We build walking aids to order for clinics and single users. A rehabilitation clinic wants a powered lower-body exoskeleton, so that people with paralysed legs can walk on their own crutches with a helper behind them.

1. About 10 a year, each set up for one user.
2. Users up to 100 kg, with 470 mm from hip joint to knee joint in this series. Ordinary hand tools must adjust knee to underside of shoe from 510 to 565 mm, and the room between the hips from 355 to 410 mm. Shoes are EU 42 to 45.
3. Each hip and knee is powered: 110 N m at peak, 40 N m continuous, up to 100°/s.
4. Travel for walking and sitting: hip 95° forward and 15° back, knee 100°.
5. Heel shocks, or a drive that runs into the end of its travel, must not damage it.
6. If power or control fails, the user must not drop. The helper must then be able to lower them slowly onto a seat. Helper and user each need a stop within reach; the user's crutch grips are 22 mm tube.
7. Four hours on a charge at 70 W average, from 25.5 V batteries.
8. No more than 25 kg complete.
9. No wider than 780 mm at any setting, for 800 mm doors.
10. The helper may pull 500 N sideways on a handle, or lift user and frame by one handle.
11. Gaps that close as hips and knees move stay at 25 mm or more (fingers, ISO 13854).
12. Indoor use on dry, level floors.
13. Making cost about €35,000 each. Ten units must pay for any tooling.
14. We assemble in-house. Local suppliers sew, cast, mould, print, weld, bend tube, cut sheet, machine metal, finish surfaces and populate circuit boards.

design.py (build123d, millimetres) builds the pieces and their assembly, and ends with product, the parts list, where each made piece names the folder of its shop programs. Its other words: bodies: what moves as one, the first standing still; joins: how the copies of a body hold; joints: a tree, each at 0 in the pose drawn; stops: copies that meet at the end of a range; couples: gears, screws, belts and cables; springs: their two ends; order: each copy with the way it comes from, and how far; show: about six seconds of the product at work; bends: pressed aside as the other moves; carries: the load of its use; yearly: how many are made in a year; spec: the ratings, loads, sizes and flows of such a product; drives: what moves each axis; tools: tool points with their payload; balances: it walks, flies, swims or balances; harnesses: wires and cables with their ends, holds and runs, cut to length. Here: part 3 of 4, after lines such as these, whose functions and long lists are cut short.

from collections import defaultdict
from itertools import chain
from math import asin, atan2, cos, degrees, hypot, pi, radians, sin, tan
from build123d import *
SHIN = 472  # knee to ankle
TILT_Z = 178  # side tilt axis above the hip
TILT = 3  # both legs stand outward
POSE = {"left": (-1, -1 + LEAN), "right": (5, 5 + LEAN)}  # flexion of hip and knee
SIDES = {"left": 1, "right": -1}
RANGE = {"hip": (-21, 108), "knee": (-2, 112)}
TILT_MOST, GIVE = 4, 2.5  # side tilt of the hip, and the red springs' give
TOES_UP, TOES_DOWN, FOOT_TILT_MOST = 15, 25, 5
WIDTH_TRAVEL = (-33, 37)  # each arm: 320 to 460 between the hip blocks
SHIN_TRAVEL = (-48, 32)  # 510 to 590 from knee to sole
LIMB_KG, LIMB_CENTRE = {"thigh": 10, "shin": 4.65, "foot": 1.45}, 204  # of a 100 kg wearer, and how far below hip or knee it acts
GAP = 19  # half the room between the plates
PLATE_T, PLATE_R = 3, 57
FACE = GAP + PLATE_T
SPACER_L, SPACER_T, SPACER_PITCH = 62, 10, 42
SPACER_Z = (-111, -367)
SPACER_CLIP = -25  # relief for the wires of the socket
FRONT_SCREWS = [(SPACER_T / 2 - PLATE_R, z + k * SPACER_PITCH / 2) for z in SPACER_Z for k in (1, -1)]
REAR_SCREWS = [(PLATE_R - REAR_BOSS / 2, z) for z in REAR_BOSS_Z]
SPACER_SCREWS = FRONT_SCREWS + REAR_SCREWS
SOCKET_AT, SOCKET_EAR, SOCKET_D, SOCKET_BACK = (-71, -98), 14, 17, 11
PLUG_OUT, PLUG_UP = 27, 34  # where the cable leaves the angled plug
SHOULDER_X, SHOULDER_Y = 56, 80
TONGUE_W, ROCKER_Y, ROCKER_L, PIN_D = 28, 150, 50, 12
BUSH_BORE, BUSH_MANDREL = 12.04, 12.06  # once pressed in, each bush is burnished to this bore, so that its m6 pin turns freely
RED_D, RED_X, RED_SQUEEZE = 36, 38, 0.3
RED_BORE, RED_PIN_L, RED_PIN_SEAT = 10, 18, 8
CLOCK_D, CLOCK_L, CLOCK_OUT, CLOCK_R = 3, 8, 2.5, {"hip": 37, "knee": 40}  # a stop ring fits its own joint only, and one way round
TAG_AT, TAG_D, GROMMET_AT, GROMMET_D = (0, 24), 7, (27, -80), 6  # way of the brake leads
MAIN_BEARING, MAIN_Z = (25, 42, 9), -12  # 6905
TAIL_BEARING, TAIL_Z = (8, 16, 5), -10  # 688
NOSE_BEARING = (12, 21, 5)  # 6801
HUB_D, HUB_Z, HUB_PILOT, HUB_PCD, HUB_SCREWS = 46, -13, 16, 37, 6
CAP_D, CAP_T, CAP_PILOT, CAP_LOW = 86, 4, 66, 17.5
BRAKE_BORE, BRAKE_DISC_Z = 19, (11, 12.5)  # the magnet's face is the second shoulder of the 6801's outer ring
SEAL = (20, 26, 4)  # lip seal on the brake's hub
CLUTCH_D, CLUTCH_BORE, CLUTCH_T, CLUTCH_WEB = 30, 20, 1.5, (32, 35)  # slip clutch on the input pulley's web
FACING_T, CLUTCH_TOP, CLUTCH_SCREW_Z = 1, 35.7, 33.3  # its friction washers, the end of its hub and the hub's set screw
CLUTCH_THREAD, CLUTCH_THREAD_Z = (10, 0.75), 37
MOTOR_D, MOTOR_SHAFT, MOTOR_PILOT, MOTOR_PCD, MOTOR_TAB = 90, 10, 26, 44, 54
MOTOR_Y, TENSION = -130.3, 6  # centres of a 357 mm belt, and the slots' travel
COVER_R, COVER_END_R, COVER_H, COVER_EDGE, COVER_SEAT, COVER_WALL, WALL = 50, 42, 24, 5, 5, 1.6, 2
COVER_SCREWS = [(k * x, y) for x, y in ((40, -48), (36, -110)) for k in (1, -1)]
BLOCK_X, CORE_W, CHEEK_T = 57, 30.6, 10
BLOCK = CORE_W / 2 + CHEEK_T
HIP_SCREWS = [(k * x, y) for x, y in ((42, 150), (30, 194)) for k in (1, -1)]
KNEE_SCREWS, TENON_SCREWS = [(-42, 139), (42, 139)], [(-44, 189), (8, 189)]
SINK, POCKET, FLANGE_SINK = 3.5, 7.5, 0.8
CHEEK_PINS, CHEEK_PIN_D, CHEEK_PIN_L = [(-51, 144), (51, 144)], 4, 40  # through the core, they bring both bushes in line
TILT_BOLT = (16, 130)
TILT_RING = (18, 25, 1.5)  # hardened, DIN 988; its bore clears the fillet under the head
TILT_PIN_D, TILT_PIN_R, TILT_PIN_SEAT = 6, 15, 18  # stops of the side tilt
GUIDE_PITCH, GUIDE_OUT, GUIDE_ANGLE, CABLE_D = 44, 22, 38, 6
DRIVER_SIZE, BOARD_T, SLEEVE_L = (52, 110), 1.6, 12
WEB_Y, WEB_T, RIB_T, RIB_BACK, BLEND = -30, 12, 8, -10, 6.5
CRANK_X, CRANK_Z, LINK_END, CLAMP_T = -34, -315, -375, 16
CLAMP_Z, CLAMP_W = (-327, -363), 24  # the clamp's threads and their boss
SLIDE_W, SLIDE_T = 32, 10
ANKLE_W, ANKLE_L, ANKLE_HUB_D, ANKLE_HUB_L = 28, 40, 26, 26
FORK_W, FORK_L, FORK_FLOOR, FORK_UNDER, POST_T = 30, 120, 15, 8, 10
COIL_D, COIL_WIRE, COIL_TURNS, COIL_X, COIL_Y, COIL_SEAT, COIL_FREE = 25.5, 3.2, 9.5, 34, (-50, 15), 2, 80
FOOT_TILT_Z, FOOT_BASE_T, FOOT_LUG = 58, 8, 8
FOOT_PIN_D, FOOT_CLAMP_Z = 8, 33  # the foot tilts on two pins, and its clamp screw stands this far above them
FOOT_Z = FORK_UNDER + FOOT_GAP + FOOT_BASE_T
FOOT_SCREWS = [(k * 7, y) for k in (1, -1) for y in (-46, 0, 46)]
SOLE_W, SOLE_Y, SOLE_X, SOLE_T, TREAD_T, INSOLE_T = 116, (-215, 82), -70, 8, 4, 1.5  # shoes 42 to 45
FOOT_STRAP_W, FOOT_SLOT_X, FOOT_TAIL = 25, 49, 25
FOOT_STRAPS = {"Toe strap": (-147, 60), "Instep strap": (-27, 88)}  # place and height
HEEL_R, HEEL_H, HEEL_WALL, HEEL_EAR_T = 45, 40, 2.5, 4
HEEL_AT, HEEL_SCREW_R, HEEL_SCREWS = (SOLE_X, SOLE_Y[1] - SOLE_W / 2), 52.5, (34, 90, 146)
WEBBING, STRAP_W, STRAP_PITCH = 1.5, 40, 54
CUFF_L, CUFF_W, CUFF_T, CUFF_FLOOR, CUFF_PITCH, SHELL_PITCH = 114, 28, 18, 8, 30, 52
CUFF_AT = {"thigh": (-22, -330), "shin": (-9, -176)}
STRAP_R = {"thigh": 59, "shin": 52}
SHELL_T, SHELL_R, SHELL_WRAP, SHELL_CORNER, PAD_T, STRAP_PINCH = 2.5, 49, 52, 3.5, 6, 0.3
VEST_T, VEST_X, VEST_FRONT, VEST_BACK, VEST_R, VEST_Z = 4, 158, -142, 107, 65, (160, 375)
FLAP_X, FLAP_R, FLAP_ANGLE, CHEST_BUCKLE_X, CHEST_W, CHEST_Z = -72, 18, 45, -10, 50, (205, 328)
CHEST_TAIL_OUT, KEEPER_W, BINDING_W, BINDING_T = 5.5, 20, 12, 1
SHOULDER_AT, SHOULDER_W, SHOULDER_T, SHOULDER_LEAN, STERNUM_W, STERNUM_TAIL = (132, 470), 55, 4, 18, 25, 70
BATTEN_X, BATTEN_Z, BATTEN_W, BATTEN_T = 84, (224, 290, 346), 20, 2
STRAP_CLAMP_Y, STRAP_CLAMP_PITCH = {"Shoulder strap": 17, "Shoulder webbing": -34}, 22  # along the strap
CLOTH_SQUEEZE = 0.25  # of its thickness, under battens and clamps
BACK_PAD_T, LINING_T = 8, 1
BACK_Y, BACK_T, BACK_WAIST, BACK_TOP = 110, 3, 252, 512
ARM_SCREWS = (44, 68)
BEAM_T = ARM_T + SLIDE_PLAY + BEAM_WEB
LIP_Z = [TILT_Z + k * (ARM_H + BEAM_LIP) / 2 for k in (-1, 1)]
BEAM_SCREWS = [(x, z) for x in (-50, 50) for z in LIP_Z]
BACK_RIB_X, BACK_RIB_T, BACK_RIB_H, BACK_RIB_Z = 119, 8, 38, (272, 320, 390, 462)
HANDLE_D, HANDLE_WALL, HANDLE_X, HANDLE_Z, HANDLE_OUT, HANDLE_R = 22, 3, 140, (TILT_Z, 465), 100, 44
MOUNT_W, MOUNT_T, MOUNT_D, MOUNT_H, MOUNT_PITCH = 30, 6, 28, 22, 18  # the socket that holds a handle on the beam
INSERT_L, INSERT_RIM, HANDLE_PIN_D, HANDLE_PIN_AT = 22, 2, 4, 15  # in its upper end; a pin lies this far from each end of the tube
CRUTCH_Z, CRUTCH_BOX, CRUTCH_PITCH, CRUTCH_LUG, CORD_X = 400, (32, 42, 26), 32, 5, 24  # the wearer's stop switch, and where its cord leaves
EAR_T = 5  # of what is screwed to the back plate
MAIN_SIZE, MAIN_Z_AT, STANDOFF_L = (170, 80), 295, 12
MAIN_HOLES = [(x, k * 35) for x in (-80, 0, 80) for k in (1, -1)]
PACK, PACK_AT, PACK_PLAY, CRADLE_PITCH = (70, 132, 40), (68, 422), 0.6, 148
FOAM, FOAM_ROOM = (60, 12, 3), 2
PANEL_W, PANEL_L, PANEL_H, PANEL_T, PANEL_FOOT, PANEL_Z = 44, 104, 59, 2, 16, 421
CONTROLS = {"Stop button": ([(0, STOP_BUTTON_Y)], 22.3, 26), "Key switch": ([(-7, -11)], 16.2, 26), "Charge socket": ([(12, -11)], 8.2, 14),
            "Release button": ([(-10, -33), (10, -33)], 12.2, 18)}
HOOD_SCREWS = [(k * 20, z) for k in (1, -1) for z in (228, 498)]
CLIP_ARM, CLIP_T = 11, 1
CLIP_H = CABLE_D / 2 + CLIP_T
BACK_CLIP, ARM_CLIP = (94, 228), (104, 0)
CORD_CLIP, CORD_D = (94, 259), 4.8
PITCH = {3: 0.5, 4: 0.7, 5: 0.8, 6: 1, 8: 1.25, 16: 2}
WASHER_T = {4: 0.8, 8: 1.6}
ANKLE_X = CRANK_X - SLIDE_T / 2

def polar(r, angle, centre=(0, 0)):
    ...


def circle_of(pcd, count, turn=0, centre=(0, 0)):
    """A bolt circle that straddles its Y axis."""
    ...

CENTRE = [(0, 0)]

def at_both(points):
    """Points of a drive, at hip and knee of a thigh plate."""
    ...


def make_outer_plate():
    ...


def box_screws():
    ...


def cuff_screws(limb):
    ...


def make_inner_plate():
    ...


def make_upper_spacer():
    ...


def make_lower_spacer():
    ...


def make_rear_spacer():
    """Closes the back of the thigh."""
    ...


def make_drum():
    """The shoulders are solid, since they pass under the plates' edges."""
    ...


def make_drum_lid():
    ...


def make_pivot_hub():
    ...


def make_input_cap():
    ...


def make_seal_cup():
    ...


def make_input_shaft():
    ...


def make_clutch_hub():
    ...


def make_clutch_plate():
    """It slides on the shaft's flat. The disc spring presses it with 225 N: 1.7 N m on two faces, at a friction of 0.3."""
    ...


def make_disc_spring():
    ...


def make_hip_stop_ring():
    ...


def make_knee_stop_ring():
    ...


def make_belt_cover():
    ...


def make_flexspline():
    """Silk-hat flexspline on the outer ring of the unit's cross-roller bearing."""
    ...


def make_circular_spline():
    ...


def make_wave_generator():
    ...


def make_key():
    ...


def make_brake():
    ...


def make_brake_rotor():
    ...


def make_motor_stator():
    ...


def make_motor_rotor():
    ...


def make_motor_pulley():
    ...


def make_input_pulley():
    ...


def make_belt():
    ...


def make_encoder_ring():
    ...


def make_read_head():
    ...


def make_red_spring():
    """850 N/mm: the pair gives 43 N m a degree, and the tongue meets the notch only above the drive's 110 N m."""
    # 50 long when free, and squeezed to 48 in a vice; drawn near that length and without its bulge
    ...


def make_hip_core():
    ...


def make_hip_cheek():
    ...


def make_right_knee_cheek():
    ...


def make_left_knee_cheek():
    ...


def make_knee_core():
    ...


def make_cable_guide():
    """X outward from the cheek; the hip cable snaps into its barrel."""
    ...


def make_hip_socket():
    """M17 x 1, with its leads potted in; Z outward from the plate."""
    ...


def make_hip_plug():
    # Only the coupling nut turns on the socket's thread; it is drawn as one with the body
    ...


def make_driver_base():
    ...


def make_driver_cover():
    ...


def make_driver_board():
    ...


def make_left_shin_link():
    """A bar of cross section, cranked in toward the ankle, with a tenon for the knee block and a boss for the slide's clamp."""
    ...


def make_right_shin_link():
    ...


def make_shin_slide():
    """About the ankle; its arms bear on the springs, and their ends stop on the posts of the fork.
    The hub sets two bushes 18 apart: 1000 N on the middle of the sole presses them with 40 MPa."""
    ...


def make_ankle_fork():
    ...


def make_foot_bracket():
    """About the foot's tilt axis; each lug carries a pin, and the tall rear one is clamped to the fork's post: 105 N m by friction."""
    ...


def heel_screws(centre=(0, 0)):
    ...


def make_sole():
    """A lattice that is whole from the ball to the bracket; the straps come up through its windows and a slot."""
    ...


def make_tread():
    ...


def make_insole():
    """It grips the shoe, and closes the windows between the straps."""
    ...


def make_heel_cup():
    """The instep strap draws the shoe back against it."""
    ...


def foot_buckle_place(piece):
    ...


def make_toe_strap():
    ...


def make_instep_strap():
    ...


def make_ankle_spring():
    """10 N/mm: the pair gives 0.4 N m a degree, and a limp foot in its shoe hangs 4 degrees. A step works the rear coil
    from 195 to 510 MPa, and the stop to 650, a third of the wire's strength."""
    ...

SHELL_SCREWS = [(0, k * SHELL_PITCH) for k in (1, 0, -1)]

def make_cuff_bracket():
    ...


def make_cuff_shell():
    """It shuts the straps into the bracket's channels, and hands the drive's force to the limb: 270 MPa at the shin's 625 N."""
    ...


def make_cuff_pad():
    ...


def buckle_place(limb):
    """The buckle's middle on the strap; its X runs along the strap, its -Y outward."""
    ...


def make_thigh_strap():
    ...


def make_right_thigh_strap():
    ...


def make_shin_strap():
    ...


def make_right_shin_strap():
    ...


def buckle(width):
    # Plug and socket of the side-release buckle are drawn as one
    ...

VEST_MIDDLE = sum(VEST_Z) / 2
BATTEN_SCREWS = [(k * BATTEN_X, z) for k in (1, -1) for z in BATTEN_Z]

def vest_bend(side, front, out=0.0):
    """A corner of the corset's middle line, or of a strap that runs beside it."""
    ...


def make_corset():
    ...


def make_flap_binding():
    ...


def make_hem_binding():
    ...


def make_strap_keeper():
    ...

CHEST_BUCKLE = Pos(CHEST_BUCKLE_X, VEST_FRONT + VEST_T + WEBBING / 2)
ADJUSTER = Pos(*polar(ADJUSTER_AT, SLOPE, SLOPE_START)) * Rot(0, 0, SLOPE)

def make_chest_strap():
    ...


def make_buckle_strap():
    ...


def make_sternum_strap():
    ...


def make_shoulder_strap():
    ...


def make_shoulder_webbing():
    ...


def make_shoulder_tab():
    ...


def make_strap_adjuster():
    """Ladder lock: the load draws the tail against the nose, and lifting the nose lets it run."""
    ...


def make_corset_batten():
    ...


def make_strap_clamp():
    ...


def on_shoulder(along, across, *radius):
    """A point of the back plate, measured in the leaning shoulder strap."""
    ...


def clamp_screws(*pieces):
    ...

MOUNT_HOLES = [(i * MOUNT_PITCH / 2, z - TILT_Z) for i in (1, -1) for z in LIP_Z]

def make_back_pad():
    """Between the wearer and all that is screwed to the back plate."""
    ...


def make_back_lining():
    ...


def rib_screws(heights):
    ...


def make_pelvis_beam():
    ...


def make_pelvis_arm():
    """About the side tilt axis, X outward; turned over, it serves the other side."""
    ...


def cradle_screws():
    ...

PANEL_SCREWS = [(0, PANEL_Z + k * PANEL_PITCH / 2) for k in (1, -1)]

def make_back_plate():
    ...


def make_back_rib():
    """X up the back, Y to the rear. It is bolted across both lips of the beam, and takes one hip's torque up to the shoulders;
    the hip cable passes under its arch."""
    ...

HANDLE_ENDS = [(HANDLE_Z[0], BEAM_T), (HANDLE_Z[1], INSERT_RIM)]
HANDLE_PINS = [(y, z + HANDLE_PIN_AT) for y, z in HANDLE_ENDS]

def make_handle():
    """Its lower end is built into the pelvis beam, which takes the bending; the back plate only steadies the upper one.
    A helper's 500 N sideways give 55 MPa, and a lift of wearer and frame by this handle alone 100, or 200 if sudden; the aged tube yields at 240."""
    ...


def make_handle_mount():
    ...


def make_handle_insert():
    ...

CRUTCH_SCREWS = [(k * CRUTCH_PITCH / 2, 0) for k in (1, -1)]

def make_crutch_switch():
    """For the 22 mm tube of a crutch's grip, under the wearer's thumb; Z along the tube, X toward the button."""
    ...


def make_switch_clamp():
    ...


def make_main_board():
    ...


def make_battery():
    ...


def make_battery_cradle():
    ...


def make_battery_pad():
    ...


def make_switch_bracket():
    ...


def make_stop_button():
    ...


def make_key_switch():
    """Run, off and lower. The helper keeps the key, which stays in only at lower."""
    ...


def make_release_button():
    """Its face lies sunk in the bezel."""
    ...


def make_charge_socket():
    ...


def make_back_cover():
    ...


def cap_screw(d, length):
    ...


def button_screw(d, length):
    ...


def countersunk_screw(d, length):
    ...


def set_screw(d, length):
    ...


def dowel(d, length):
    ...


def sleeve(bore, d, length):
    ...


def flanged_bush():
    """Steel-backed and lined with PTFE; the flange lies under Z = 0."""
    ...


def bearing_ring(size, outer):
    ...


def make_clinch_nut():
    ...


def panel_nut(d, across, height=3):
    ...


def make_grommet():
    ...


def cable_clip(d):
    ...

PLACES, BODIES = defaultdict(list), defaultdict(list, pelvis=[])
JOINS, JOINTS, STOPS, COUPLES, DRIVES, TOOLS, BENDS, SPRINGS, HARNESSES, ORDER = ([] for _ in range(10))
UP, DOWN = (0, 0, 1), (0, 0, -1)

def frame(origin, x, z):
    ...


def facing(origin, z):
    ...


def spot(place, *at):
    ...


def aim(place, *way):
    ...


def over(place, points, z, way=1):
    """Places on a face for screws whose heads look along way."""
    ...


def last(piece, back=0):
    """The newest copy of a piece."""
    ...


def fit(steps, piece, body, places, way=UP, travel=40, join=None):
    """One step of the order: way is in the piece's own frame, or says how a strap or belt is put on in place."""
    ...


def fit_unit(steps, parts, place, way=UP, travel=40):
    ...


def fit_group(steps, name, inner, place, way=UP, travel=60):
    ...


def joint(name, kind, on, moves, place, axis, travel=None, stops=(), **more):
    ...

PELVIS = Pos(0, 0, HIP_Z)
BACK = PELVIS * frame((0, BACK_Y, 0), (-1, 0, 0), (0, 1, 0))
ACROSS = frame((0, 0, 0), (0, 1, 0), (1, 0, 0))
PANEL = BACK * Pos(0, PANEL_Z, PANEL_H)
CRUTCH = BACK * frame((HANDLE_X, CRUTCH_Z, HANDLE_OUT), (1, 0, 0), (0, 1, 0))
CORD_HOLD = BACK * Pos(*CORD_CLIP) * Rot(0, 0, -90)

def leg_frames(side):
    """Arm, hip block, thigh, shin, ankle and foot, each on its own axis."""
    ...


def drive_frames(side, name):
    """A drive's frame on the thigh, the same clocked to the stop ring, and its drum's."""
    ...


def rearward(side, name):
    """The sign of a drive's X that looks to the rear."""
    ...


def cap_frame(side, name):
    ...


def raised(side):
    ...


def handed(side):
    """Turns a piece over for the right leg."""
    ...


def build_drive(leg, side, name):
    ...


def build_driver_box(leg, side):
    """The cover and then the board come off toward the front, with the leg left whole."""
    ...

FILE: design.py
def build_block(leg, side, name):
    """Core and cheeks are screwed together, pushed down on the red springs, and pinned to the drum's tongue."""
    _, block, _, shin, _, _ = leg_frames(side)
    turning, drum, tongue = drive_frames(side, name)[2], f"{side} {name} drum", last("Drum", int(name == "hip"))
    body, place = (f"{side} hip block", block * ACROSS) if name == "hip" else (f"{side} shin", shin * ACROSS * Rot(180, 0, 0))
    reds = fit(leg, "Red spring", drum, [turning * facing((k * RED_X, SHOULDER_Y - RED_SQUEEZE, 0), (0, 1, 0)) for k in (1, -1)], travel=100)
    steps = []
    core = fit(steps, f"{name.title()} core", body, place)
    BENDS.extend([red, core] for red in reds)
    fit(steps, "Cheek dowel", body, over(place, CHEEK_PINS, -CHEEK_PIN_L / 2), join=(core, "press"))
    if name == "knee":
        fit(steps, f"{side.title()} shin link", body, shin, DOWN)
    for k, hand in ((1, "Right"), (-1, "Left")):
        seat, bushed = place * Pos(0, 0, k * CORE_W / 2), []
        face = seat * Rot(0, 90 - 90 * k, 0)
        cheek = fit(bushed, "Hip cheek", body, face) if name == "hip" else fit(bushed, f"{hand} knee cheek", body, seat)
        fit(bushed, "Rocker bush", body, face * Pos(0, ROCKER_Y, FLANGE_SINK), DOWN, join=(cheek, "press"))
        fit_group(steps, f"{side} {name} {hand.lower()} cheek", bushed, face)
        fit(steps, "Screw M6x16", body, over(place, HIP_SCREWS if name == "hip" else KNEE_SCREWS + TENON_SCREWS, k * (BLOCK - SINK), k))
    fit_group(leg, f"{side} {name} block", steps, place, (0, 1, 0), 50)
    fit(leg, "Rocker pin", drum, place * Pos(0, ROCKER_Y, -ROCKER_L / 2), travel=60, join=(tongue, "press"))
    joint(f"{side} {name} give", "hinge", *((body, drum) if name == "hip" else (drum, body)), place * Pos(0, ROCKER_Y), UP, (-GIVE, GIVE),
          [[tongue, core]] * 2, after=raised(side))
    return core


def build_foot(leg, side):
    s, (_, _, _, shin, ankle, foot) = SIDES[side], leg_frames(side)
    lower, fork_body, body = f"{side} lower shin", f"{side} ankle", f"{side} foot"
    place, fork_place = shin * Pos(s * ANKLE_X, 0, -SHIN) * ACROSS, ankle * ACROSS
    steps = []
    slide = fit(steps, "Shin slide", lower, place)
    for k in (1, -1):
        fit(steps, "Ankle bush", lower, over(place, CENTRE, k * ANKLE_HUB_L / 2, -k), DOWN, join=(slide, "press"))
    fit_group(leg, f"{side} slide", steps, shin, (-s, 0, 0))
    seats = [shin * facing((s * (CRANK_X - SLIDE_T), WEB_Y, z), (-s, 0, 0)) for z in CLAMP_Z]
    washers = fit(leg, "Washer M8", f"{side} shin", seats)
    bolts = fit(leg, "Screw M8x25", f"{side} shin", [seat * Pos(0, 0, WASHER_T[8]) for seat in seats])
    joint(f"{side} shin length", "slide", f"{side} shin", lower, shin * Pos(s * ANKLE_X, WEB_Y, CLAMP_Z[0]), DOWN, SHIN_TRAVEL,
          [[bolt, slide] for bolt in bolts[::-1]], holds_by=[washers[0], slide], after=raised(side))

    steps = []
    fork = fit(steps, "Ankle fork", fork_body, fork_place)
    for x in (COIL_X, -COIL_X):
        coil = fit(steps, "Ankle spring", fork_body, fork_place * facing((x, COIL_Y[0], 0), (0, 1, 0)), travel=60)
        SPRINGS.append({"copy": coil, "from": [fork_body, spot(fork_place, x, COIL_Y[0])], "to": [lower, spot(fork_place, x, COIL_Y[1])]})
    fit_group(leg, f"{side} fork", steps, ankle, DOWN)
    fit(leg, "Ankle pin", fork_body, fork_place * Pos(0, 0, -ANKLE_L / 2), travel=50, join=(fork, "press"))
    joint(fork_body, "hinge", lower, fork_body, ankle, (-1, 0, 0), (-TOES_DOWN, TOES_UP), [[slide, fork]] * 2, after=raised(side))

    steps, under = [], -FOOT_Z - SOLE_T
    sole = fit(steps, "Sole", body, foot * Pos(0, 0, under + SOLE_T / 2) * handed(side))
    bracket = fit(steps, "Foot bracket", body, foot * ACROSS, (0, 1, 0))
    fit(steps, "Screw M5x16", body, over(foot, FOOT_SCREWS, under, -1))
    heel = foot * Pos(s * HEEL_AT[0], HEEL_AT[1], -FOOT_Z)
    fit(steps, "Heel cup", body, heel)
    fit(steps, "Screw M4x10", body, over(heel, heel_screws(), HEEL_EAR_T))
    fit(steps, "Insole", body, foot * Pos(s * SOLE_X, 0, -FOOT_Z), join=(sole, "glue"))
    for piece, (y, _) in FOOT_STRAPS.items():
        loop = foot * frame((s * SOLE_X, y, under), (s, 0, 0), (0, -s, 0))
        strap = fit(steps, piece, body, loop, "threaded", join=(sole, "glue"))  # cemented under the sole with the tread
        fit(steps, "Foot buckle", body, loop * foot_buckle_place(piece), (0, -1, 0), 15, join=(strap, "sew"))
    fit(steps, "Tread", body, foot * Pos(0, 0, under - TREAD_T / 2) * handed(side), (0, 0, -s), join=(sole, "glue"))
    fit_group(leg, body, steps, foot, DOWN, 70)
    for k in (1, -1):
        fit(leg, "Foot pin", body, foot * facing((0, k * (FORK_L / 2 - FOOT_LUG), 0), (0, k, 0)), join=(bracket, "press"))
    seat = ankle * facing((0, FORK_L / 2 + FOOT_LUG, FOOT_CLAMP_Z - FOOT_TILT_Z), (0, 1, 0))
    clamp = fit(leg, "Washer M8", fork_body, seat)
    fit(leg, "Screw M8x20", fork_body, seat * Pos(0, 0, WASHER_T[8]))
    TOOLS.append({"on": sole, "at": spot(foot, s * SOLE_X, -40, -FOOT_Z), "payload_kg": LIMB_KG["foot"]})
    joint(f"{side} foot tilt", "hinge", fork_body, body, foot, (0, s, 0), (-FOOT_TILT_MOST - TILT, FOOT_TILT_MOST - TILT),
          [[fork, bracket]] * 2, holds_by=[clamp, bracket], after=raised(side))


def build_cuff(leg, side, limb):
    s, body = SIDES[side], f"{side} {limb}"
    link, face = (leg_frames(side)[2], FACE) if limb == "thigh" else (leg_frames(side)[3], BLOCK)
    place = link * Pos(-s * (face + CUFF_T), *CUFF_AT[limb]) * handed(side) * Rot(0, 180, 0)
    inward = place * ACROSS
    fit(leg, "Cuff bracket", body, place, (1, 0, 0))
    fit(leg, "Screw M5x16", body, over(inward, [(0, k * CUFF_PITCH / 2) for k in (1, -1)], CUFF_FLOOR - CUFF_T))
    for k, row in ((1, "upper"), (-1, "lower")):
        level, steps = place * Pos(0, 0, -s * k * STRAP_PITCH / 2), []
        fastener = fit(steps, "Leg buckle", body, level * buckle_place(limb))
        fit(steps, f"{limb.title()} strap" if side == "left" else f"Right {limb} strap", body, level, "threaded", join=(fastener, "sew"))
        fit_group(leg, f"{body} {row} strap", steps, inward, travel=20)
    steps = []
    shell = fit(steps, "Cuff shell", body, place)
    fit(steps, "Cuff pad", body, place, (1, 0, 0), join=(shell, "glue"))
    fit_group(leg, f"{body} cuff", steps, link, DOWN, 130)
    fit(leg, "Screw M5x12", body, over(inward, SHELL_SCREWS, SHELL_T))  # one on each side of each strap
    TOOLS.append({"on": shell, "at": spot(link, -s * (face + CUFF_T + STRAP_R[limb]), 0, -LIMB_CENTRE), "payload_kg": LIMB_KG[limb]})


def guide_frame(side):
    return leg_frames(side)[1] * Pos(SIDES[side] * BLOCK, 0, ROCKER_Y) * handed(side)


def socket_frame(side):
    s = SIDES[side]
    return leg_frames(side)[2] * frame((s * FACE, *SOCKET_AT), (0, s, 0), (s, 0, 0))


def feed_clip_frame(side):
    return leg_frames(side)[2] * frame((0, -PLATE_R, SPACER_Z[0] + SPACER_CLIP), (-SIDES[side], 0, 0), (0, -1, 0))


def clip_frames(side):
    """The hip cable's clips on the back plate and on the arm."""
    s = SIDES[side]
    return BACK * Pos(-s * BACK_CLIP[0], BACK_CLIP[1]) * Rot(0, 0, 90), leg_frames(side)[0] * frame((s * BLOCK, *ARM_CLIP), DOWN, (s, 0, 0))


def build_leg(side):
    s, (arm, block, thigh, *_), body, leg = SIDES[side], leg_frames(side), f"{side} thigh", []
    plates = thigh * ACROSS
    fit(leg, "Outer plate", body, plates * Pos(0, 0, GAP if s > 0 else -FACE))
    fit(leg, "Hip socket", body, socket_frame(side))
    fit(leg, "Socket nut", body, over(socket_frame(side), CENTRE, -PLATE_T, -1))
    for name in RANGE:
        build_drive(leg, side, name)
    for piece, z in zip(("Upper spacer", "Lower spacer"), SPACER_Z):
        fit(leg, piece, body, plates * Pos(SPACER_T / 2 - PLATE_R, z), (0, 0, -s), 50)
    fit(leg, "Screw M5x12", body, over(plates, FRONT_SCREWS, s * FACE, s))
    fit(leg, "Cable clip", body, feed_clip_frame(side))
    fit(leg, "Screw M4x8", body, feed_clip_frame(side) * Pos(0, 0, 2 * CLIP_T))
    build_driver_box(leg, side)
    fit(leg, "Rear spacer", body, plates * Pos(PLATE_R, 0), (0, 0, -s), 50)  # after the wiring, whose plugs are reached from behind
    fit(leg, "Screw M5x12", body, over(plates, REAR_SCREWS, s * FACE, s))
    for name in RANGE:
        still, steps = drive_frames(side, name)[0], []
        fit(leg, "Belt cover", body, still * Pos(0, 0, FACE))
        fit(leg, "Screw M3x8", body, over(still, COVER_SCREWS, FACE + COVER_SEAT))
        hub = fit(steps, "Pivot hub", body, still)
        tail = fit_unit(steps, {"Tail bearing outer": body, "Tail bearing inner": f"{side} {name} input"}, still * Pos(0, 0, TAIL_Z))
        JOINS.append([tail[0], hub, "press"])
        fit_group(leg, f"{side} {name} hub", steps, still, DOWN)
    steps = []
    inner = fit(steps, "Inner plate", body, plates * Pos(0, 0, -FACE if s > 0 else GAP))
    fit(steps, "Clinch nut", body, over(plates, cuff_screws("thigh"), -s * GAP, s), join=(inner, "press"))
    fit_group(leg, f"{side} inner plate", steps, plates, (0, 0, -s))
    fit(leg, "Screw M4x8", body, over(plates, at_both(circle_of(HUB_PCD, HUB_SCREWS)), -s * FACE, -s))
    fit(leg, "Screw M5x12", body, over(plates, SPACER_SCREWS, -s * FACE, -s))
    fit(leg, "Screw M4x10", body, over(plates, box_screws(), -s * FACE, -s))

    top = f"{side} hip block"
    core = build_block(leg, side, "hip")
    seats = [block * facing((0, BLOCK_X - TILT_PIN_SEAT, TILT_Z + k * TILT_PIN_R), (0, 1, 0)) for k in (1, -1)]
    catch = fit(leg, "Tilt dowel", top, seats, join=(core, "press"))[0]
    fit(leg, "Cable guide", top, guide_frame(side), (1, 0, 0))
    fit(leg, "Screw M4x10", top, over(guide_frame(side) * ACROSS, [(k * GUIDE_PITCH / 2, 0) for k in (1, -1)], 4))
    build_block(leg, side, "knee")
    for limb in CUFF_AT:
        build_cuff(leg, side, limb)
    build_foot(leg, side)
    fit_group(ORDER, f"{side} leg", leg, arm, (0, -1, 0), 30)
    seat = arm * facing((0, TILT_BOLT[0] - BLOCK_X, 0), (0, -1, 0))
    clamp = fit(ORDER, "Tilt ring", f"{side} arm", seat * Pos(0, 0, -TILT_RING[2]))
    fit(ORDER, "Tilt bolt", f"{side} arm", seat, travel=150)
    joint(f"{side} hip tilt", "hinge", f"{side} arm", top, arm, (0, -s, 0), (-TILT_MOST - TILT, TILT_MOST - TILT),
          [[catch, BODIES[f"{side} arm"][0]]] * 2, holds_by=[clamp, core], after=raised(side))
    fit(ORDER, "Hip plug", body, socket_frame(side))
    wire_hip(side)

def build_handle(side):
    """The tube is set in retaining compound at both ends, and pinned."""
    s, steps = SIDES[side], []
    place = BACK * Pos(-s * HANDLE_X, 0)
    foot = place * Pos(0, *HANDLE_ENDS[0])
    lower, upper = (place * facing((s * d / 2, *at), (-s, 0, 0)) for d, at in zip((MOUNT_D, HANDLE_D), HANDLE_PINS))
    mount = fit(ORDER, "Handle mount", "pelvis", foot)
    fit(ORDER, "Screw M5x16", "pelvis", over(foot, MOUNT_HOLES, MOUNT_T))
    tube = fit(steps, "Handle", "pelvis", place, join=(mount, "glue"))
    insert = fit(steps, "Handle insert", "pelvis", place * Pos(0, HANDLE_Z[1]), DOWN, join=(tube, "glue"))
    fit(steps, "Insert pin", "pelvis", upper, join=(insert, "press"))
    fit_group(ORDER, f"{side} handle", steps, place)
    fit(ORDER, "Mount pin", "pelvis", lower, join=(mount, "press"))
    fit(ORDER, "Screw M6x16", "pelvis", over(place, [(0, HANDLE_Z[1])], -BACK_T, -1))


def build_crutch_switch():
    """The crutches are the wearer's own; until it is moved to one, the switch sits on the right handle."""
    switch = fit(ORDER, "Crutch switch", "pelvis", CRUTCH, (1, 0, 0))
    fit(ORDER, "Switch clamp", "pelvis", CRUTCH, (-1, 0, 0), 20, join=(last("Handle"), "clamp"))
    wire_crutch(switch, fit(ORDER, "Screw M4x10", "pelvis", over(CRUTCH * ACROSS, CRUTCH_SCREWS, -CRUTCH_LUG, -1), travel=20)[0])


def build_back():
    beam = fit(ORDER, "Pelvis beam", "pelvis", BACK)
    for side, s in SIDES.items():
        body = f"{side} arm"
        fit(ORDER, "Pelvis arm", body, leg_frames(side)[0] * handed(side), (0, -1, 0))
        seats = over(BACK, [(-s * x, TILT_Z) for x in ARM_SCREWS], BEAM_T)
        washers = fit(ORDER, "Washer M8", body, seats)
        bolts = fit(ORDER, "Screw M8x20", body, [seat * Pos(0, 0, WASHER_T[8]) for seat in seats])
        joint(f"{side} width", "slide", "pelvis", body, seats[0], (-s, 0, 0), WIDTH_TRAVEL, [[bolt, beam] for bolt in bolts],
              holds_by=[washers[0], beam])
    steps = []
    plate = fit(steps, "Back plate", "pelvis", BACK)
    main = BACK * Pos(0, MAIN_Z_AT, STANDOFF_L - BACK_T)
    fit(steps, "Standoff", "pelvis", over(main, MAIN_HOLES, -STANDOFF_L), DOWN, join=(plate, "press"))
    fit_group(ORDER, "back plate", steps, BACK, DOWN)
    fit(ORDER, "Screw M5x12", "pelvis", over(BACK, BEAM_SCREWS, -BACK_T, -1))
    fit(ORDER, "Back rib", "pelvis", [BACK * Pos(k * BACK_RIB_X, 0) * ACROSS for k in (1, -1)], (0, 1, 0))
    fit(ORDER, "Screw M4x30", "pelvis", over(BACK, rib_screws(LIP_Z), -BACK_T, -1))
    fit(ORDER, "Screw M4x10", "pelvis", over(BACK, rib_screws(BACK_RIB_Z), -BACK_T, -1))
    for side in SIDES:
        build_handle(side)
    fit(ORDER, "Main board", "pelvis", main)
    fit(ORDER, "Screw M3x8", "pelvis", over(main, MAIN_HOLES, BOARD_T))
    packs = [BACK * Pos(-s * PACK_AT[0], PACK_AT[1]) for s in SIDES.values()]
    fit(ORDER, "Battery", "pelvis", packs)
    for side, pack in zip(SIDES, packs):
        steps, ends = [], [(0, k * (PACK[1] - FOAM[1] - 2) / 2) for k in (1, -1)]
        cradle = fit(steps, "Battery cradle", "pelvis", pack)
        fit(steps, "Battery pad", "pelvis", over(pack, ends, PACK[2] + FOAM_ROOM, -1), travel=50, join=(cradle, "glue"))
        fit_group(ORDER, f"{side} cradle", steps, pack)
    fit(ORDER, "Screw M4x8", "pelvis", over(BACK, cradle_screws(), EAR_T))
    steps = []
    fit(steps, "Switch bracket", "pelvis", BACK * frame((0, PANEL_Z, 0), (0, 1, 0), (1, 0, 0)))
    for piece, (places, _, _) in CONTROLS.items():
        fit(steps, piece, "pelvis", over(PANEL, places, 0))
        fit(steps, piece + " nut", "pelvis", over(PANEL, places, -PANEL_T, -1), travel=30)
    fit_group(ORDER, "switches", steps, BACK, travel=80)
    fit(ORDER, "Washer M4", "pelvis", over(BACK, PANEL_SCREWS, PANEL_T))
    wire_back(fit(ORDER, "Screw M4x6", "pelvis", over(BACK, PANEL_SCREWS, PANEL_T + WASHER_T[4]))[0])
    for side in SIDES:
        for place, body in zip(clip_frames(side), ("pelvis", f"{side} arm")):
            fit(ORDER, "Cable clip", body, place)
            fit(ORDER, "Washer M4", body, place * Pos(0, 0, 2 * CLIP_T))
            fit(ORDER, "Screw M4x6" if body == "pelvis" else "Screw M4x10", body, place * Pos(0, 0, 2 * CLIP_T + WASHER_T[4]))
    for piece, z in (("Cord clip", 0), ("Washer M4", 2 * CLIP_T), ("Screw M4x6", 2 * CLIP_T + WASHER_T[4])):
        fit(ORDER, piece, "pelvis", CORD_HOLD * Pos(0, 0, z))
    build_crutch_switch()


def clamp_cloth(piece, places, screws, thickness):
    """Screws battens or clamps down on cloth of that thickness, from the wearer's side."""
    under = -BACK_T - thickness * (1 - CLOTH_SQUEEZE) - BATTEN_T
    fit(ORDER, piece, "pelvis", [BACK * Pos(0, 0, under) * place for place in places], DOWN)
    fit(ORDER, "Screw M4x8" if thickness > WEBBING else "Screw M4x6", "pelvis", over(BACK, screws, under, -1))


def build_vest():
    fit(ORDER, "Back cover", "pelvis", BACK, travel=100)
    fit(ORDER, "Screw M4x8", "pelvis", over(BACK, HOOD_SCREWS, EAR_T), travel=80)
    corset = fit(ORDER, "Corset", "pelvis", PELVIS * Pos(0, 0, VEST_MIDDLE), (0, -1, 0))
    clamp_cloth("Corset batten", [Pos(k * BATTEN_X, 0) for k in (1, -1)], BATTEN_SCREWS, VEST_T)
    fit(ORDER, "Flap binding", "pelvis", PELVIS * frame((FLAP_X, VEST_FRONT, 0), (1, 0, 0), (0, -1, 0)), join=(corset, "sew"))
    hems = [PELVIS * Pos(0, 0, z + k * BINDING_W / 2) for z, k in zip(VEST_Z, (1, -1))]
    fit(ORDER, "Hem binding", "pelvis", hems, (0, -1, 0), join=(corset, "sew"))
    for z in CHEST_Z:
        row, steps = PELVIS * Pos(0, 0, z), []
        clasp = fit(steps, "Chest buckle", "pelvis", row * CHEST_BUCKLE)
        JOINS.append([fit(steps, "Buckle strap", "pelvis", row, "threaded", join=(clasp, "sew")), corset, "sew"])
        fit_group(ORDER, f"chest buckle at {z}", steps, row, (0, 1, 0))
        JOINS.append([fit(ORDER, "Chest strap", "pelvis", row, "threaded", join=(clasp, "sew")), corset, "sew"])
    outward = FLAP_ANGLE - 90
    flap = frame((*polar(VEST_R + VEST_T / 2, outward, vest_bend(1, True)), 0), UP, (*polar(1, FLAP_ANGLE), 0))
    fit(ORDER, "Strap keeper", "pelvis", PELVIS * flap, (0, 1, 0), 15, join=(corset, "sew"))
    middle, steps = PELVIS * Pos(0, VEST_FRONT - WEBBING / 2, SHOULDER_AT[1]), []
    clasp = fit(steps, "Sternum buckle", "pelvis", middle)
    for side, s in SIDES.items():
        place, harness = PELVIS * Pos(s * SHOULDER_AT[0], 0, SHOULDER_AT[1]) * Rot(0, -s * SHOULDER_LEAN, 0) * ACROSS, []
        adjuster = fit(harness, "Strap adjuster", "pelvis", place * ADJUSTER)
        tab = fit(harness, "Shoulder tab", "pelvis", place, "threaded", join=(adjuster, "sew"))
        fit(harness, "Shoulder webbing", "pelvis", place, "threaded", join=(adjuster, "sew"))
        shoulder = fit(harness, "Shoulder strap", "pelvis", place, (0, 1, 0), join=(tab, "sew"))
        fit_group(ORDER, f"{side} shoulder strap", harness, place, (-1, 0, 0))
        JOINS.append([fit(steps, "Sternum strap", "pelvis", middle * handed(side), "threaded", join=(clasp, "sew")), shoulder, "sew"])
    for (piece, y), thickness in zip(STRAP_CLAMP_Y.items(), (SHOULDER_T, WEBBING)):
        x, z = on_shoulder(y, 0)
        clamp_cloth("Strap clamp", [Pos(k * x, z) * Rot(0, 0, 90 + k * SHOULDER_LEAN) for k in (1, -1)], clamp_screws(piece), thickness)
    fit_group(ORDER, "sternum strap", steps, middle, (0, -1, 0))
    inside = BACK * Pos(0, 0, -BACK_T - VEST_T - BACK_PAD_T)
    cushion = fit(ORDER, "Back pad", "pelvis", inside, DOWN, 15, join=(corset, "glue"))
    fit(ORDER, "Back lining", "pelvis", inside * Pos(0, 0, -LINING_T), DOWN, 15, join=(cushion, "glue"))


# ================================================================ Wiring
# BAT: two packs of 25.5 V, each fused at 20 A on the main board; charged at 29.4 V and 3 A through the socket, a 5 A fuse and a diode.
# VL: BAT through a 2.5 A fuse and the key switch at "run", 1.8 A. It feeds the main board's 5 V and 3.3 V, and both stop channels.
# RUN: VL through the first contacts of the helper's stop button and the wearer's crutch switch, 1.6 A. It lifts the brakes, feeds the
#     driver boards' logic, and enables their bridges through gates. ARMED: VL through the second contacts, for the relays' coils.
#     Either channel alone takes the torque off; the main board stays alive, and compares the two.
# VM: BAT through a 30 A relay, a surge clamp and a 20 A fuse for each leg: 12 A, and 26 for seconds. A leg must read dead, and is then
#     charged through 100 ohms before its relay closes. Each driver board sets its brakes when VM fails; the drives stop at 21 V.
# LOWER: BAT through a 2.5 A fuse of its own and the key switch at "lower", so it is never live together with VL.
# FREE_HIP, FREE_KNEE: LOWER through a release button each, 0.7 A. Each lifts the brakes of its two joints and shorts their motors' phases:
#     a 100 kg wearer sinks at 7 degrees a second with the knees at 30, and 19 at 90. The main board finds a stuck button before it arms.
# Each hip cable carries VM, its return, RUN, both FREE lines and a screened CAN pair to a driver board. That feeds two motors (6 A, 13 A peak)
#     by their phase leads, their Hall sensors (5 V) by the Hall leads, and two brakes (0.35 A) and read heads (5 V) by the joint looms.
LEG_WIRES = [("VM", "power.2", "AWG14 red PTFE", 12), ("GND", "power.1", "AWG14 black PTFE", 12.8), ("RUN", "bus.1", "AWG24 orange PTFE", 0.8),
             ("FREE_HIP", "bus.2", "AWG24 violet PTFE", 0.7), ("FREE_KNEE", "bus.3", "AWG24 grey PTFE", 0.7)]
CAN_PAIR = [("CANH", "4", "6", "yellow", 0.05), ("CANL", "5", "7", "green", 0.05), ("GND", "6", "8", "screen", 0)]


def can_cable(end):
    return [{"kind": "2x0.14 screened twisted pair robot cable", "d": 2.6, "from": "bus", "to": end, "cores": CAN_PAIR}]


def lead(on, place, at, out, by="lead", row=None, **more):
    return {"on": on, "by": by, "at": spot(place, *at), "out": aim(place, *out), **({"row": aim(place, *row)} if row else {}), **more}


def hold(place, at, along, **how):
    return {**how, "at": spot(place, *at), "along": aim(place, *along)}


def wire_thigh(side, after):
    thigh, board_copy = leg_frames(side)[2], last("Driver board")
    HARNESSES.append({
        "name": f"{side} thigh feed", "after": after,
        "ends": {"socket": lead(last("Hip socket"), socket_frame(side), (0, 0, -SOCKET_BACK), DOWN),
                 "power": {"board": board_copy, "ref": "J1"}, "bus": {"board": board_copy, "ref": "J2"}},
        "holds": {"front": hold(feed_clip_frame(side), (CLIP_ARM, 0, CLIP_H), (0, 1, 0), by=last("Cable clip")),
                  "fork": hold(thigh, (0, -30, -200), (0, 0.3, -1))},
        "runs": [{"via": ["socket", 56, "front", 78, spot(thigh, 0, -50, -168), "fork"], "cover": "braid"}, ["fork", 42, "power"],
                 ["fork", 60, "bus"]],
        "wires": [[net, f"socket.{k}", pin, size, amps] for k, (net, pin, size, amps) in enumerate(LEG_WIRES, 1)], "cables": can_cable("socket")})
    # Each of the knee's plugs has one way more than the hip's, so that none fits another socket
    for name, back, phases, halls, sensors in (("hip", 1, "J3", "J4", "J5"), ("knee", 0, "J6", "J7", "J8")):
        still, rear, net, motor = drive_frames(side, name)[0], rearward(side, name), name.upper(), last("Motor stator", back)
        tab, (x, y) = MOTOR_Y - MOTOR_TAB, GROMMET_AT
        HARNESSES.append({
            "name": f"{side} {name} motor", "after": after,
            "ends": {"motor": lead(motor, still, (-8 * rear, tab, 7), (0, -1, 0)), "board": {"board": board_copy, "ref": phases}},
            "runs": [["motor", 95 if name == "hip" else 60, "board"]],
            "wires": [[f"{net}_{phase}", f"board.{k}", f"motor.{k}", f"AWG18 {colour} silicone", 6]
                      for k, (phase, colour) in enumerate(zip("UVW", ("red", "black", "white")), 1)]})
        pins = [("+5V", "red"), ("GND", "black"), *[(f"{net}_HALL{k}", colour) for k, colour in enumerate(("yellow", "brown", "grey"), 1)]]
        HARNESSES.append({
            "name": f"{side} {name} Halls", "after": after,
            "ends": {"motor": lead(motor, still, (8 * rear, tab, 7), (0, -1, 0)), "board": {"board": board_copy, "ref": halls}},
            "runs": [{"via": ["motor", 120 if name == "hip" else 90, "board"], "cover": "twisted"}],
            "wires": [[wire, f"board.{k}", f"motor.{k}", f"AWG26 {colour} PTFE", 0.03] for k, (wire, colour) in enumerate(pins, 1)]})
        pins = [("+5V", "head.1", "red"), ("GND", "head.2", "black"), (f"{net}_ANGLE", "head.3", "white"), ("LIFT", "brake.1", "blue"),
                (f"{net}_COIL", "brake.2", "blue")]
        taped = {"by": "tape", "on": last("Outer plate")}
        HARNESSES.append({
            "name": f"{side} {name} sensors", "after": after,
            "ends": {"board": {"board": board_copy, "ref": sensors},
                     "head": lead(last("Read head", back), still, (6 * rear, -82, 16.5), (0, -1, 0)),
                     "brake": lead(last("Brake", back), cap_frame(side, name), (*TAG_AT, FACE + CAP_T + 1), (0, 1, 0.5), "solder", (1, 0, 0), pitch=2.5)},
            "holds": {"rim": hold(still, (x * rear, y + 22, FACE + 0.9), (0, -1, 0), **taped),
                      "join": hold(still, (40 * rear, -98, GAP - 1.4), (0.5 * rear, -1, 0), **taped),
                      "past": hold(still, (40 * rear, -168, GAP - 1.4), (-0.4 * rear, -1, 0), **taped),
                      "bay": hold(still, (6 * rear, -210, GAP - 1.4), (-rear, -0.6, 0), **taped)},
            "runs": [["brake", 42, "rim", 56, spot(still, x * rear, y, FACE + 3), spot(still, x * rear, y, GAP - 3), "join", 75, "past", 60, "bay",
                      95 if name == "hip" else 80, "board"], ["head", 46, "join"]],
            "wires": [[wire, f"board.{k}", pin, f"AWG26 {colour} PTFE", 0.35 if "brake" in pin else 0.03] for k, (wire, pin, colour) in enumerate(pins, 1)]})


def wire_hip(side):
    s, (on_back, on_arm), block = SIDES[side], clip_frames(side), leg_frames(side)[1]
    first = 2 - s  # of this side's two clips
    power, bus = ("J2", "J3") if side == "left" else ("J5", "J6")
    eye, barrel = (CLIP_ARM, 0, CLIP_H), GUIDE_ANGLE - 90
    HARNESSES.append({
        "name": f"{side} hip cable", "after": last("Hip plug"),
        "ends": {"power": {"board": "Main board-1", "ref": power}, "bus": {"board": "Main board-1", "ref": bus},
                 "plug": lead(last("Hip socket"), socket_frame(side), (0, PLUG_UP, PLUG_OUT), (0, 1, 0), "M17 8", drawn=last("Hip plug"))},
        "holds": {"fork": hold(BACK, (-s * 68, BACK_CLIP[1] + CLIP_ARM, 10), (-s, 0, -0.5)),
                  "back": hold(on_back, eye, (0, 1, 0), by=f"Cable clip-{first}"), "arm": hold(on_arm, eye, (0, 1, 0), by=f"Cable clip-{first + 1}"),
                  "guide": hold(guide_frame(side), (*polar(2, barrel, (GUIDE_OUT, 0)), 0), (*polar(1, barrel), 0), by=last("Cable guide"))},
        "runs": [["power", 68, "fork"], ["bus", 82, "fork"],
                 {"via": ["fork", 27, "back", 240, spot(PELVIS, s * 145, 122, 237), spot(PELVIS, s * 220, 165, 195), "arm",
                          112, spot(block, s * 37, 35, ROCKER_Y + 3), "guide", 262, spot(block, s * 60, -48, 60), "plug"], "cover": "grey braid"}],
        "wires": [[f"VM_{side.upper()}>VM" if net == "VM" else net, pin, f"plug.{k}", size, amps] for k, (net, pin, size, amps) in enumerate(LEG_WIRES, 1)],
        "cables": can_cable("plug")})


def wire_back(after):
    def socket(ref):
        return {"board": "Main board-1", "ref": ref}

    for k, (side, s) in enumerate(SIDES.items(), 1):
        HARNESSES.append({
            "name": f"{side} pack lead", "after": after, "runs": [["pack", 54, "board"]],
            "ends": {"pack": lead(f"Battery-{k}", BACK, (-s * (PACK_AT[0] - 6), PACK_AT[1] - PACK[1] / 2, 32), (0, -1, 0)), "board": socket(f"J{3 * k - 2}")},
            "wires": [[f"PACK_{side.upper()}", "pack.1", "board.2", "AWG14 red silicone", 13], ["GND", "pack.2", "board.1", "AWG14 black silicone", 13]]})

    def terminals(piece, k=0):
        places, _, depth = CONTROLS[piece]
        return lead(f"{piece}-{k + 1}", PANEL, (*places[k], -depth), DOWN, "solder", (1, 0, 0), pitch=4)

    def wall(k, depth):
        x = (2 * k - 3) * (PACK_AT[0] - PACK[0] / 2 - PACK_PLAY - WALL - 2.2)
        return hold(PANEL, (x, -PANEL_L / 2 - 4, -depth), (0, -1, 0), by="tape", on=f"Battery cradle-{k}")

    colours = ("black", "red", "brown", "orange")
    for piece, ref, taped, length, nets, size, amps in (("Stop button", "J7", wall(1, 34), 100, ("VL", "RUN_LOOP", "VL", "ARM_LOOP"), "AWG24", 1.6),
                                                        ("Key switch", "J8", wall(2, 34), 76, ("STANDBY", "VL", "RESERVE", "LOWER"), "AWG24", 1.8),
                                                        ("Charge socket", "J9", wall(2, 22), 62, ("GND", "CHARGE"), "AWG18", 3)):
        HARNESSES.append({
            "name": f"{piece.lower()} lead", "after": after, "ends": {"part": terminals(piece), "board": socket(ref)}, "holds": {"wall": taped},
            "runs": [{"via": ["part", length, "wall", 70, "board"], "cover": "twisted"}],
            "wires": [[net, f"part.{pin}", f"board.{pin}", f"{size} {colour} silicone", amps] for pin, (net, colour) in enumerate(zip(nets, colours), 1)]})
    pins = [("LOWER", "hips.1"), ("FREE_HIP", "hips.2"), ("LOWER", "knees.1"), ("FREE_KNEE", "knees.2")]
    HARNESSES.append({
        "name": "release button lead", "after": after, "holds": {"wall": wall(1, 24)},
        "ends": {"hips": terminals("Release button"), "knees": terminals("Release button", 1), "board": socket("J10")},
        "runs": [{"via": ["hips", 44, "wall", 70, "board"], "cover": "twisted"}, {"via": ["knees", 64, "wall"], "cover": "twisted"}],
        "wires": [[net, end, f"board.{pin}", f"AWG24 {colour} silicone", 0.7] for pin, ((net, end), colour) in enumerate(zip(pins, colours), 1)]})


def wire_crutch(switch, after):
    # The coiled cord pulls out to 1.2 m; it is laid plain, at its closed length
    cores = (("RUN_LOOP", "brown", 1.6), ("RUN", "white", 1.6), ("ARM_LOOP", "blue", 0.1), ("ARMED", "black", 0.1))
    HARNESSES.append({
        "name": "crutch switch cord", "after": after,
        "ends": {"switch": lead(switch, CRUTCH, (CORD_X, 0, -CRUTCH_BOX[2] / 2 - 8), DOWN), "board": {"board": "Main board-1", "ref": "J11"}},
        "holds": {"clip": hold(CORD_HOLD, (CLIP_ARM, 0, CORD_D / 2 + CLIP_T), (0, 1, 0), by=last("Cord clip"))},
        "runs": [["switch", 260, spot(BACK, 185, 270, 50), spot(BACK, 135, 250, 4), "clip", 116, spot(BACK, 68, 238, 34), "board"]],
        "cables": [{"kind": "4x0.25 flex coiled cord", "d": CORD_D, "from": "switch", "to": "board",
                    "cores": [[net, str(pin), str(pin), colour, amps] for pin, (net, colour, amps) in enumerate(cores, 1)]}]})


build_back()
for leg_side in SIDES:
    build_leg(leg_side)
build_vest()


def copies(name, piece):
    return [place * piece for place in PLACES[name]]


if __name__ == "__main__":
    assembly = Compound(children=[
        *copies("Pelvis beam", make_pelvis_beam()),  # Pelvis beam
        *copies("Pelvis arm", make_pelvis_arm()),  # Pelvis arm
        *copies("Back plate", make_back_plate()),  # Back plate
        *copies("Back rib", make_back_rib()),  # Back rib
        *copies("Handle", make_handle()),  # Handle
        *copies("Handle mount", make_handle_mount()),  # Handle mount
        *copies("Handle insert", make_handle_insert()),  # Handle insert
        *copies("Switch bracket", make_switch_bracket()),  # Switch bracket
        *copies("Battery cradle", make_battery_cradle()),  # Battery cradle
        *copies("Battery pad", make_battery_pad()),  # Battery pad
        *copies("Back cover", make_back_cover()),  # Back cover
        *copies("Main board", make_main_board()),  # Main board
        *copies("Outer plate", make_outer_plate()),  # Outer plate
        *copies("Inner plate", make_inner_plate()),  # Inner plate
        *copies("Upper spacer", make_upper_spacer()),  # Upper spacer
        *copies("Lower spacer", make_lower_spacer()),  # Lower spacer
        *copies("Rear spacer", make_rear_spacer()),  # Rear spacer
        *copies("Drum", make_drum()),  # Drum
        *copies("Drum lid", make_drum_lid()),  # Drum lid
        *copies("Pivot hub", make_pivot_hub()),  # Pivot hub
        *copies("Input cap", make_input_cap()),  # Input cap
        *copies("Seal cup", make_seal_cup()),  # Seal cup
        *copies("Input shaft", make_input_shaft()),  # Input shaft
        *copies("Clutch hub", make_clutch_hub()),  # Clutch hub
        *copies("Clutch plate", make_clutch_plate()),  # Clutch plate
        *copies("Hip stop ring", make_hip_stop_ring()),  # Hip stop ring
        *copies("Knee stop ring", make_knee_stop_ring()),  # Knee stop ring
        *copies("Belt cover", make_belt_cover()),  # Belt cover
        *copies("Hip core", make_hip_core()),  # Hip core
        *copies("Hip cheek", make_hip_cheek()),  # Hip cheek
        *copies("Knee core", make_knee_core()),  # Knee core
        *copies("Left knee cheek", make_left_knee_cheek()),  # Left knee cheek
        *copies("Right knee cheek", make_right_knee_cheek()),  # Right knee cheek
        *copies("Cable guide", make_cable_guide()),  # Cable guide
        *copies("Driver base", make_driver_base()),  # Driver base
        *copies("Driver cover", make_driver_cover()),  # Driver cover
        *copies("Driver board", make_driver_board()),  # Driver board
        *copies("Left shin link", make_left_shin_link()),  # Left shin link
        *copies("Right shin link", make_right_shin_link()),  # Right shin link
        *copies("Shin slide", make_shin_slide()),  # Shin slide
        *copies("Ankle fork", make_ankle_fork()),  # Ankle fork
        *copies("Ankle spring", make_ankle_spring()),  # Ankle spring
        *copies("Foot bracket", make_foot_bracket()),  # Foot bracket
        *copies("Sole", make_sole()),  # Sole
        *copies("Tread", make_tread()),  # Tread
        *copies("Insole", make_insole()),  # Insole
        *copies("Heel cup", make_heel_cup()),  # Heel cup
        *copies("Toe strap", make_toe_strap()),  # Toe strap
        *copies("Instep strap", make_instep_strap()),  # Instep strap
        *copies("Cuff bracket", make_cuff_bracket()),  # Cuff bracket
        *copies("Cuff shell", make_cuff_shell()),  # Cuff shell
        *copies("Cuff pad", make_cuff_pad()),  # Cuff pad
        *copies("Thigh strap", make_thigh_strap()),  # Thigh strap
        *copies("Shin strap", make_shin_strap()),  # Shin strap
        *copies("Right thigh strap", make_right_thigh_strap()),  # Right thigh strap
        *copies("Right shin strap", make_right_shin_strap()),  # Right shin strap
        *copies("Back pad", make_back_pad()),  # Back pad
        *copies("Back lining", make_back_lining()),  # Back lining
        *copies("Corset", make_corset()),  # Corset
        *copies("Corset batten", make_corset_batten()),  # Corset batten
        *copies("Strap clamp", make_strap_clamp()),  # Strap clamp
        *copies("Flap binding", make_flap_binding()),  # Flap binding
        *copies("Hem binding", make_hem_binding()),  # Hem binding
        *copies("Strap keeper", make_strap_keeper()),  # Strap keeper
        *copies("Chest strap", make_chest_strap()),  # Chest strap
        *copies("Buckle strap", make_buckle_strap()),  # Buckle strap
        *copies("Shoulder strap", make_shoulder_strap()),  # Shoulder strap
        *copies("Shoulder tab", make_shoulder_tab()),  # Shoulder tab
        *copies("Shoulder webbing", make_shoulder_webbing()),  # Shoulder webbing
        *copies("Sternum strap", make_sternum_strap()),  # Sternum strap
        *copies("Flexspline", make_flexspline()),  # Flexspline
        *copies("Circular spline", make_circular_spline()),  # Circular spline
        *copies("Wave generator", make_wave_generator()),  # Wave generator
        *copies("Motor stator", make_motor_stator()),  # Motor stator
        *copies("Motor rotor", make_motor_rotor()),  # Motor rotor
        *copies("Brake", make_brake()),  # Brake
        *copies("Brake rotor", make_brake_rotor()),  # Brake rotor
        *copies("Input pulley", make_input_pulley()),  # Input pulley
        *copies("Motor pulley", make_motor_pulley()),  # Motor pulley
        *copies("Friction washer", sleeve(CLUTCH_BORE, CLUTCH_D, FACING_T)),  # Friction washer
        *copies("Disc spring", make_disc_spring()),  # Disc spring
        *copies("Clutch nut", panel_nut(CLUTCH_THREAD[0], 16, 5)),  # Clutch nut
        *copies("Belt", make_belt()),  # Belt
        *copies("Encoder ring", make_encoder_ring()),  # Encoder ring
        *copies("Read head", make_read_head()),  # Read head
        *copies("Red spring", make_red_spring()),  # Red spring
        *copies("Key", make_key()),  # Key
        *copies("Shaft seal", sleeve(*SEAL)),  # Shaft seal
        *copies("Rocker bush", flanged_bush()),  # Rocker bush
        *copies("Ankle bush", flanged_bush()),  # Ankle bush
        *copies("Hip socket", make_hip_socket()),  # Hip socket
        *copies("Hip plug", make_hip_plug()),  # Hip plug
        *copies("Battery", make_battery()),  # Battery
        *copies("Stop button", make_stop_button()),  # Stop button
        *copies("Crutch switch", make_crutch_switch()),  # Crutch switch
        *copies("Switch clamp", make_switch_clamp()),  # Switch clamp
        *copies("Key switch", make_key_switch()),  # Key switch
        *copies("Charge socket", make_charge_socket()),  # Charge socket
        *copies("Release button", make_release_button()),  # Release button
        *copies("Stop button nut", panel_nut(22, 27)),  # Stop button nut
        *copies("Key switch nut", panel_nut(16, 19)),  # Key switch nut
        *copies("Charge socket nut", panel_nut(8, 11)),  # Charge socket nut
        *copies("Release button nut", panel_nut(12, 14)),  # Release button nut
        *copies("Socket nut", panel_nut(SOCKET_D, 21)),  # Socket nut
        *copies("Grommet", make_grommet()),  # Grommet
        *copies("Cable clip", cable_clip(CABLE_D)),  # Cable clip
        *copies("Cord clip", cable_clip(CORD_D)),  # Cord clip
        *copies("Spacer sleeve", sleeve(3.2, 6, SLEEVE_L)),  # Spacer sleeve
        *copies("Leg buckle", buckle(STRAP_W)),  # Leg buckle
        *copies("Foot buckle", buckle(FOOT_STRAP_W)),  # Foot buckle
        *copies("Chest buckle", buckle(CHEST_W)),  # Chest buckle
        *copies("Strap adjuster", make_strap_adjuster()),  # Strap adjuster
        *copies("Sternum buckle", buckle(STERNUM_W)),  # Sternum buckle
        *copies("Main bearing outer", bearing_ring(MAIN_BEARING, True)),  # Main bearing outer
        *copies("Main bearing inner", bearing_ring(MAIN_BEARING, False)),  # Main bearing inner
        *copies("Nose bearing outer", bearing_ring(NOSE_BEARING, True)),  # Nose bearing outer
        *copies("Nose bearing inner", bearing_ring(NOSE_BEARING, False)),  # Nose bearing inner
        *copies("Tail bearing outer", bearing_ring(TAIL_BEARING, True)),  # Tail bearing outer
        *copies("Tail bearing inner", bearing_ring(TAIL_BEARING, False)),  # Tail bearing inner
        *copies("Rocker pin", dowel(PIN_D, ROCKER_L)),  # Rocker pin
        *copies("Spring dowel", dowel(RED_BORE, RED_PIN_L)),  # Spring dowel
        *copies("Ankle pin", dowel(PIN_D, ANKLE_L)),  # Ankle pin
        *copies("Foot pin", dowel(FOOT_PIN_D, 2 * FOOT_LUG)),  # Foot pin
        *copies("Clocking dowel", dowel(CLOCK_D, CLOCK_L)),  # Clocking dowel
        *copies("Cheek dowel", dowel(CHEEK_PIN_D, CHEEK_PIN_L)),  # Cheek dowel
        *copies("Tilt dowel", dowel(TILT_PIN_D, 24)),  # Tilt dowel
        *copies("Mount pin", sleeve(2.4, HANDLE_PIN_D, MOUNT_D)),  # Mount pin
        *copies("Insert pin", sleeve(2.4, HANDLE_PIN_D, HANDLE_D)),  # Insert pin
        *copies("Tilt bolt", cap_screw(*TILT_BOLT)),  # Tilt bolt
        *copies("Tilt ring", sleeve(*TILT_RING)),  # Tilt ring
        *copies("Washer M4", sleeve(4.3, 9, WASHER_T[4])),  # Washer M4
        *copies("Screw M8x20", cap_screw(8, 20)),  # Screw M8x20
        *copies("Screw M8x25", cap_screw(8, 25)),  # Screw M8x25
        *copies("Washer M8", sleeve(8.4, 16, WASHER_T[8])),  # Washer M8
        *copies("Lid screw", countersunk_screw(4, 30)),  # Lid screw
        *copies("Set screw M3", set_screw(3, 5)),  # Set screw M3
        *copies("Standoff", sleeve(3, 4.2, STANDOFF_L)),  # Standoff
        *copies("Clinch nut", make_clinch_nut()),  # Clinch nut
        *copies("Screw M3x8", button_screw(3, 8)),  # Screw M3x8
        *copies("Screw M3x20", button_screw(3, 20)),  # Screw M3x20
        *copies("Screw M4x6", button_screw(4, 6)),  # Screw M4x6
        *copies("Screw M4x8", button_screw(4, 8)),  # Screw M4x8
        *copies("Screw M4x10", button_screw(4, 10)),  # Screw M4x10
        *copies("Screw M4x25", button_screw(4, 25)),  # Screw M4x25
        *copies("Screw M4x30", button_screw(4, 30)),  # Screw M4x30
        *copies("Screw M5x12", button_screw(5, 12)),  # Screw M5x12
        *copies("Screw M5x16", button_screw(5, 16)),  # Screw M5x16
        *copies("Screw M6x16", button_screw(6, 16)),  # Screw M6x16
    ])

# ================================================================ Product
ALU, ALU_STRONG = ("aluminium 6061-T6", "aluminium"), ("aluminium 7075-T6", "aluminium")
ALU_BLACK = ("aluminium 7075-T6", "black anodised aluminium")
ALU_SHEET, STAINLESS = ("aluminium 5052-H32", "aluminium"), ("stainless steel 304", "steel")
STEEL, WIRE = ("alloy steel 42CrMo4", "steel"), ("spring steel", "blackened steel")
BLUE_PRINT, BLACK_PRINT = ("PA12", "#7f9fc6 plastic"), ("PA12", "black plastic")
BLACK_CLOTH, OLIVE_CLOTH, BROWN_CLOTH = ("fabric", "#161616 fabric"), ("fabric", "#625b42 fabric"), ("fabric", "#463a2a fabric")
RUBBER, SPONGE, LAMINATE = ("rubber", "black rubber"), ("foam", "black rubber"), ("FR4", "green plastic")
MADE = {
    ALU: ["Pelvis beam", "Upper spacer", "Lower spacer", "Rear spacer", "Drum lid", "Pivot hub", "Input cap", "Seal cup", "Hip cheek", "Knee core",
          "Left knee cheek", "Right knee cheek", "Driver base", "Cuff bracket", "Handle", "Handle mount", "Handle insert"],
    ALU_STRONG: ["Pelvis arm", "Back plate", "Outer plate", "Inner plate", "Drum", "Hip stop ring", "Knee stop ring", "Left shin link",
                 "Right shin link", "Hip core", "Back rib", "Corset batten", "Strap clamp", "Shin slide", "Ankle fork",
                 "Foot bracket", "Sole"],
    ALU_BLACK: ["Cuff shell"],
    ALU_SHEET: ["Switch bracket"],
    BLACK_PRINT: ["Battery cradle", "Cable guide", "Heel cup"],
    BLUE_PRINT: ["Back cover", "Belt cover", "Driver cover"],
    LAMINATE: ["Main board", "Driver board"],
    STEEL: ["Input shaft", "Clutch hub"],
    STAINLESS: ["Clutch plate"],
    WIRE: ["Ankle spring"],
    RUBBER: ["Tread", "Insole"],
    SPONGE: ["Battery pad", "Cuff pad", "Back pad"],
    BLACK_CLOTH: ["Toe strap", "Instep strap", "Thigh strap", "Shin strap", "Right thigh strap", "Right shin strap"],
    BROWN_CLOTH: ["Back lining", "Corset"],
    OLIVE_CLOTH: ["Chest strap", "Buckle strap", "Shoulder strap", "Shoulder tab", "Shoulder webbing", "Sternum strap", "Strap keeper",
                  "Flap binding", "Hem binding"],
}
GEAR = "strain wave reducer size 25, 100:1, flat, with cross-roller bearing, 47 N m rated, 110 N m peak"
MOTOR = "flat brushless motor 90 mm, 24 V 90 W, with Hall sensors"
BRAKE = f"spring-applied brake 24 V 7 W, 1.3 N m, magnet bore {BRAKE_BORE}"
BUSH = f"flanged plain bearing bush 12 x 14 x 9, steel-backed PTFE, burnished in its seat with a {BUSH_MANDREL} mandrel"
BALL_BEARING = "ball bearing 6905-2RS, 25 x 42 x 9"

def unit(name, finish, grams, threads=(), **more):
    return {"bought": name, "finish": finish, "grams": grams, **({"threads": threads} if threads else {}), **more}


def tapped(points, d, z0, z1):
    return [{"male": False, "d": d, "pitch": PITCH[d], "from": [x, y, z0], "to": [x, y, z1]} for x, y in points]


def cross_tapped(points, d, x0, x1):
    return [{"male": False, "d": d, "pitch": PITCH[d], "from": [x0, y, z], "to": [x1, y, z]} for y, z in points]


def fine(male, d, *spans, pitch=1):
    return [{"male": male, "d": d, "pitch": pitch, "from": [0, 0, z0], "to": [0, 0, z1]} for z0, z1 in spans]


def stride(seconds, left, right):
    pose = {"left": left, "right": right}
    return {"move": {f"{side} {name}": pose[side][k] - POSE[side][k] for side in SIDES for k, name in enumerate(RANGE)}, "seconds": seconds}


product = {
    "name": "Powered lower-body exoskeleton",
    "yearly": 10,
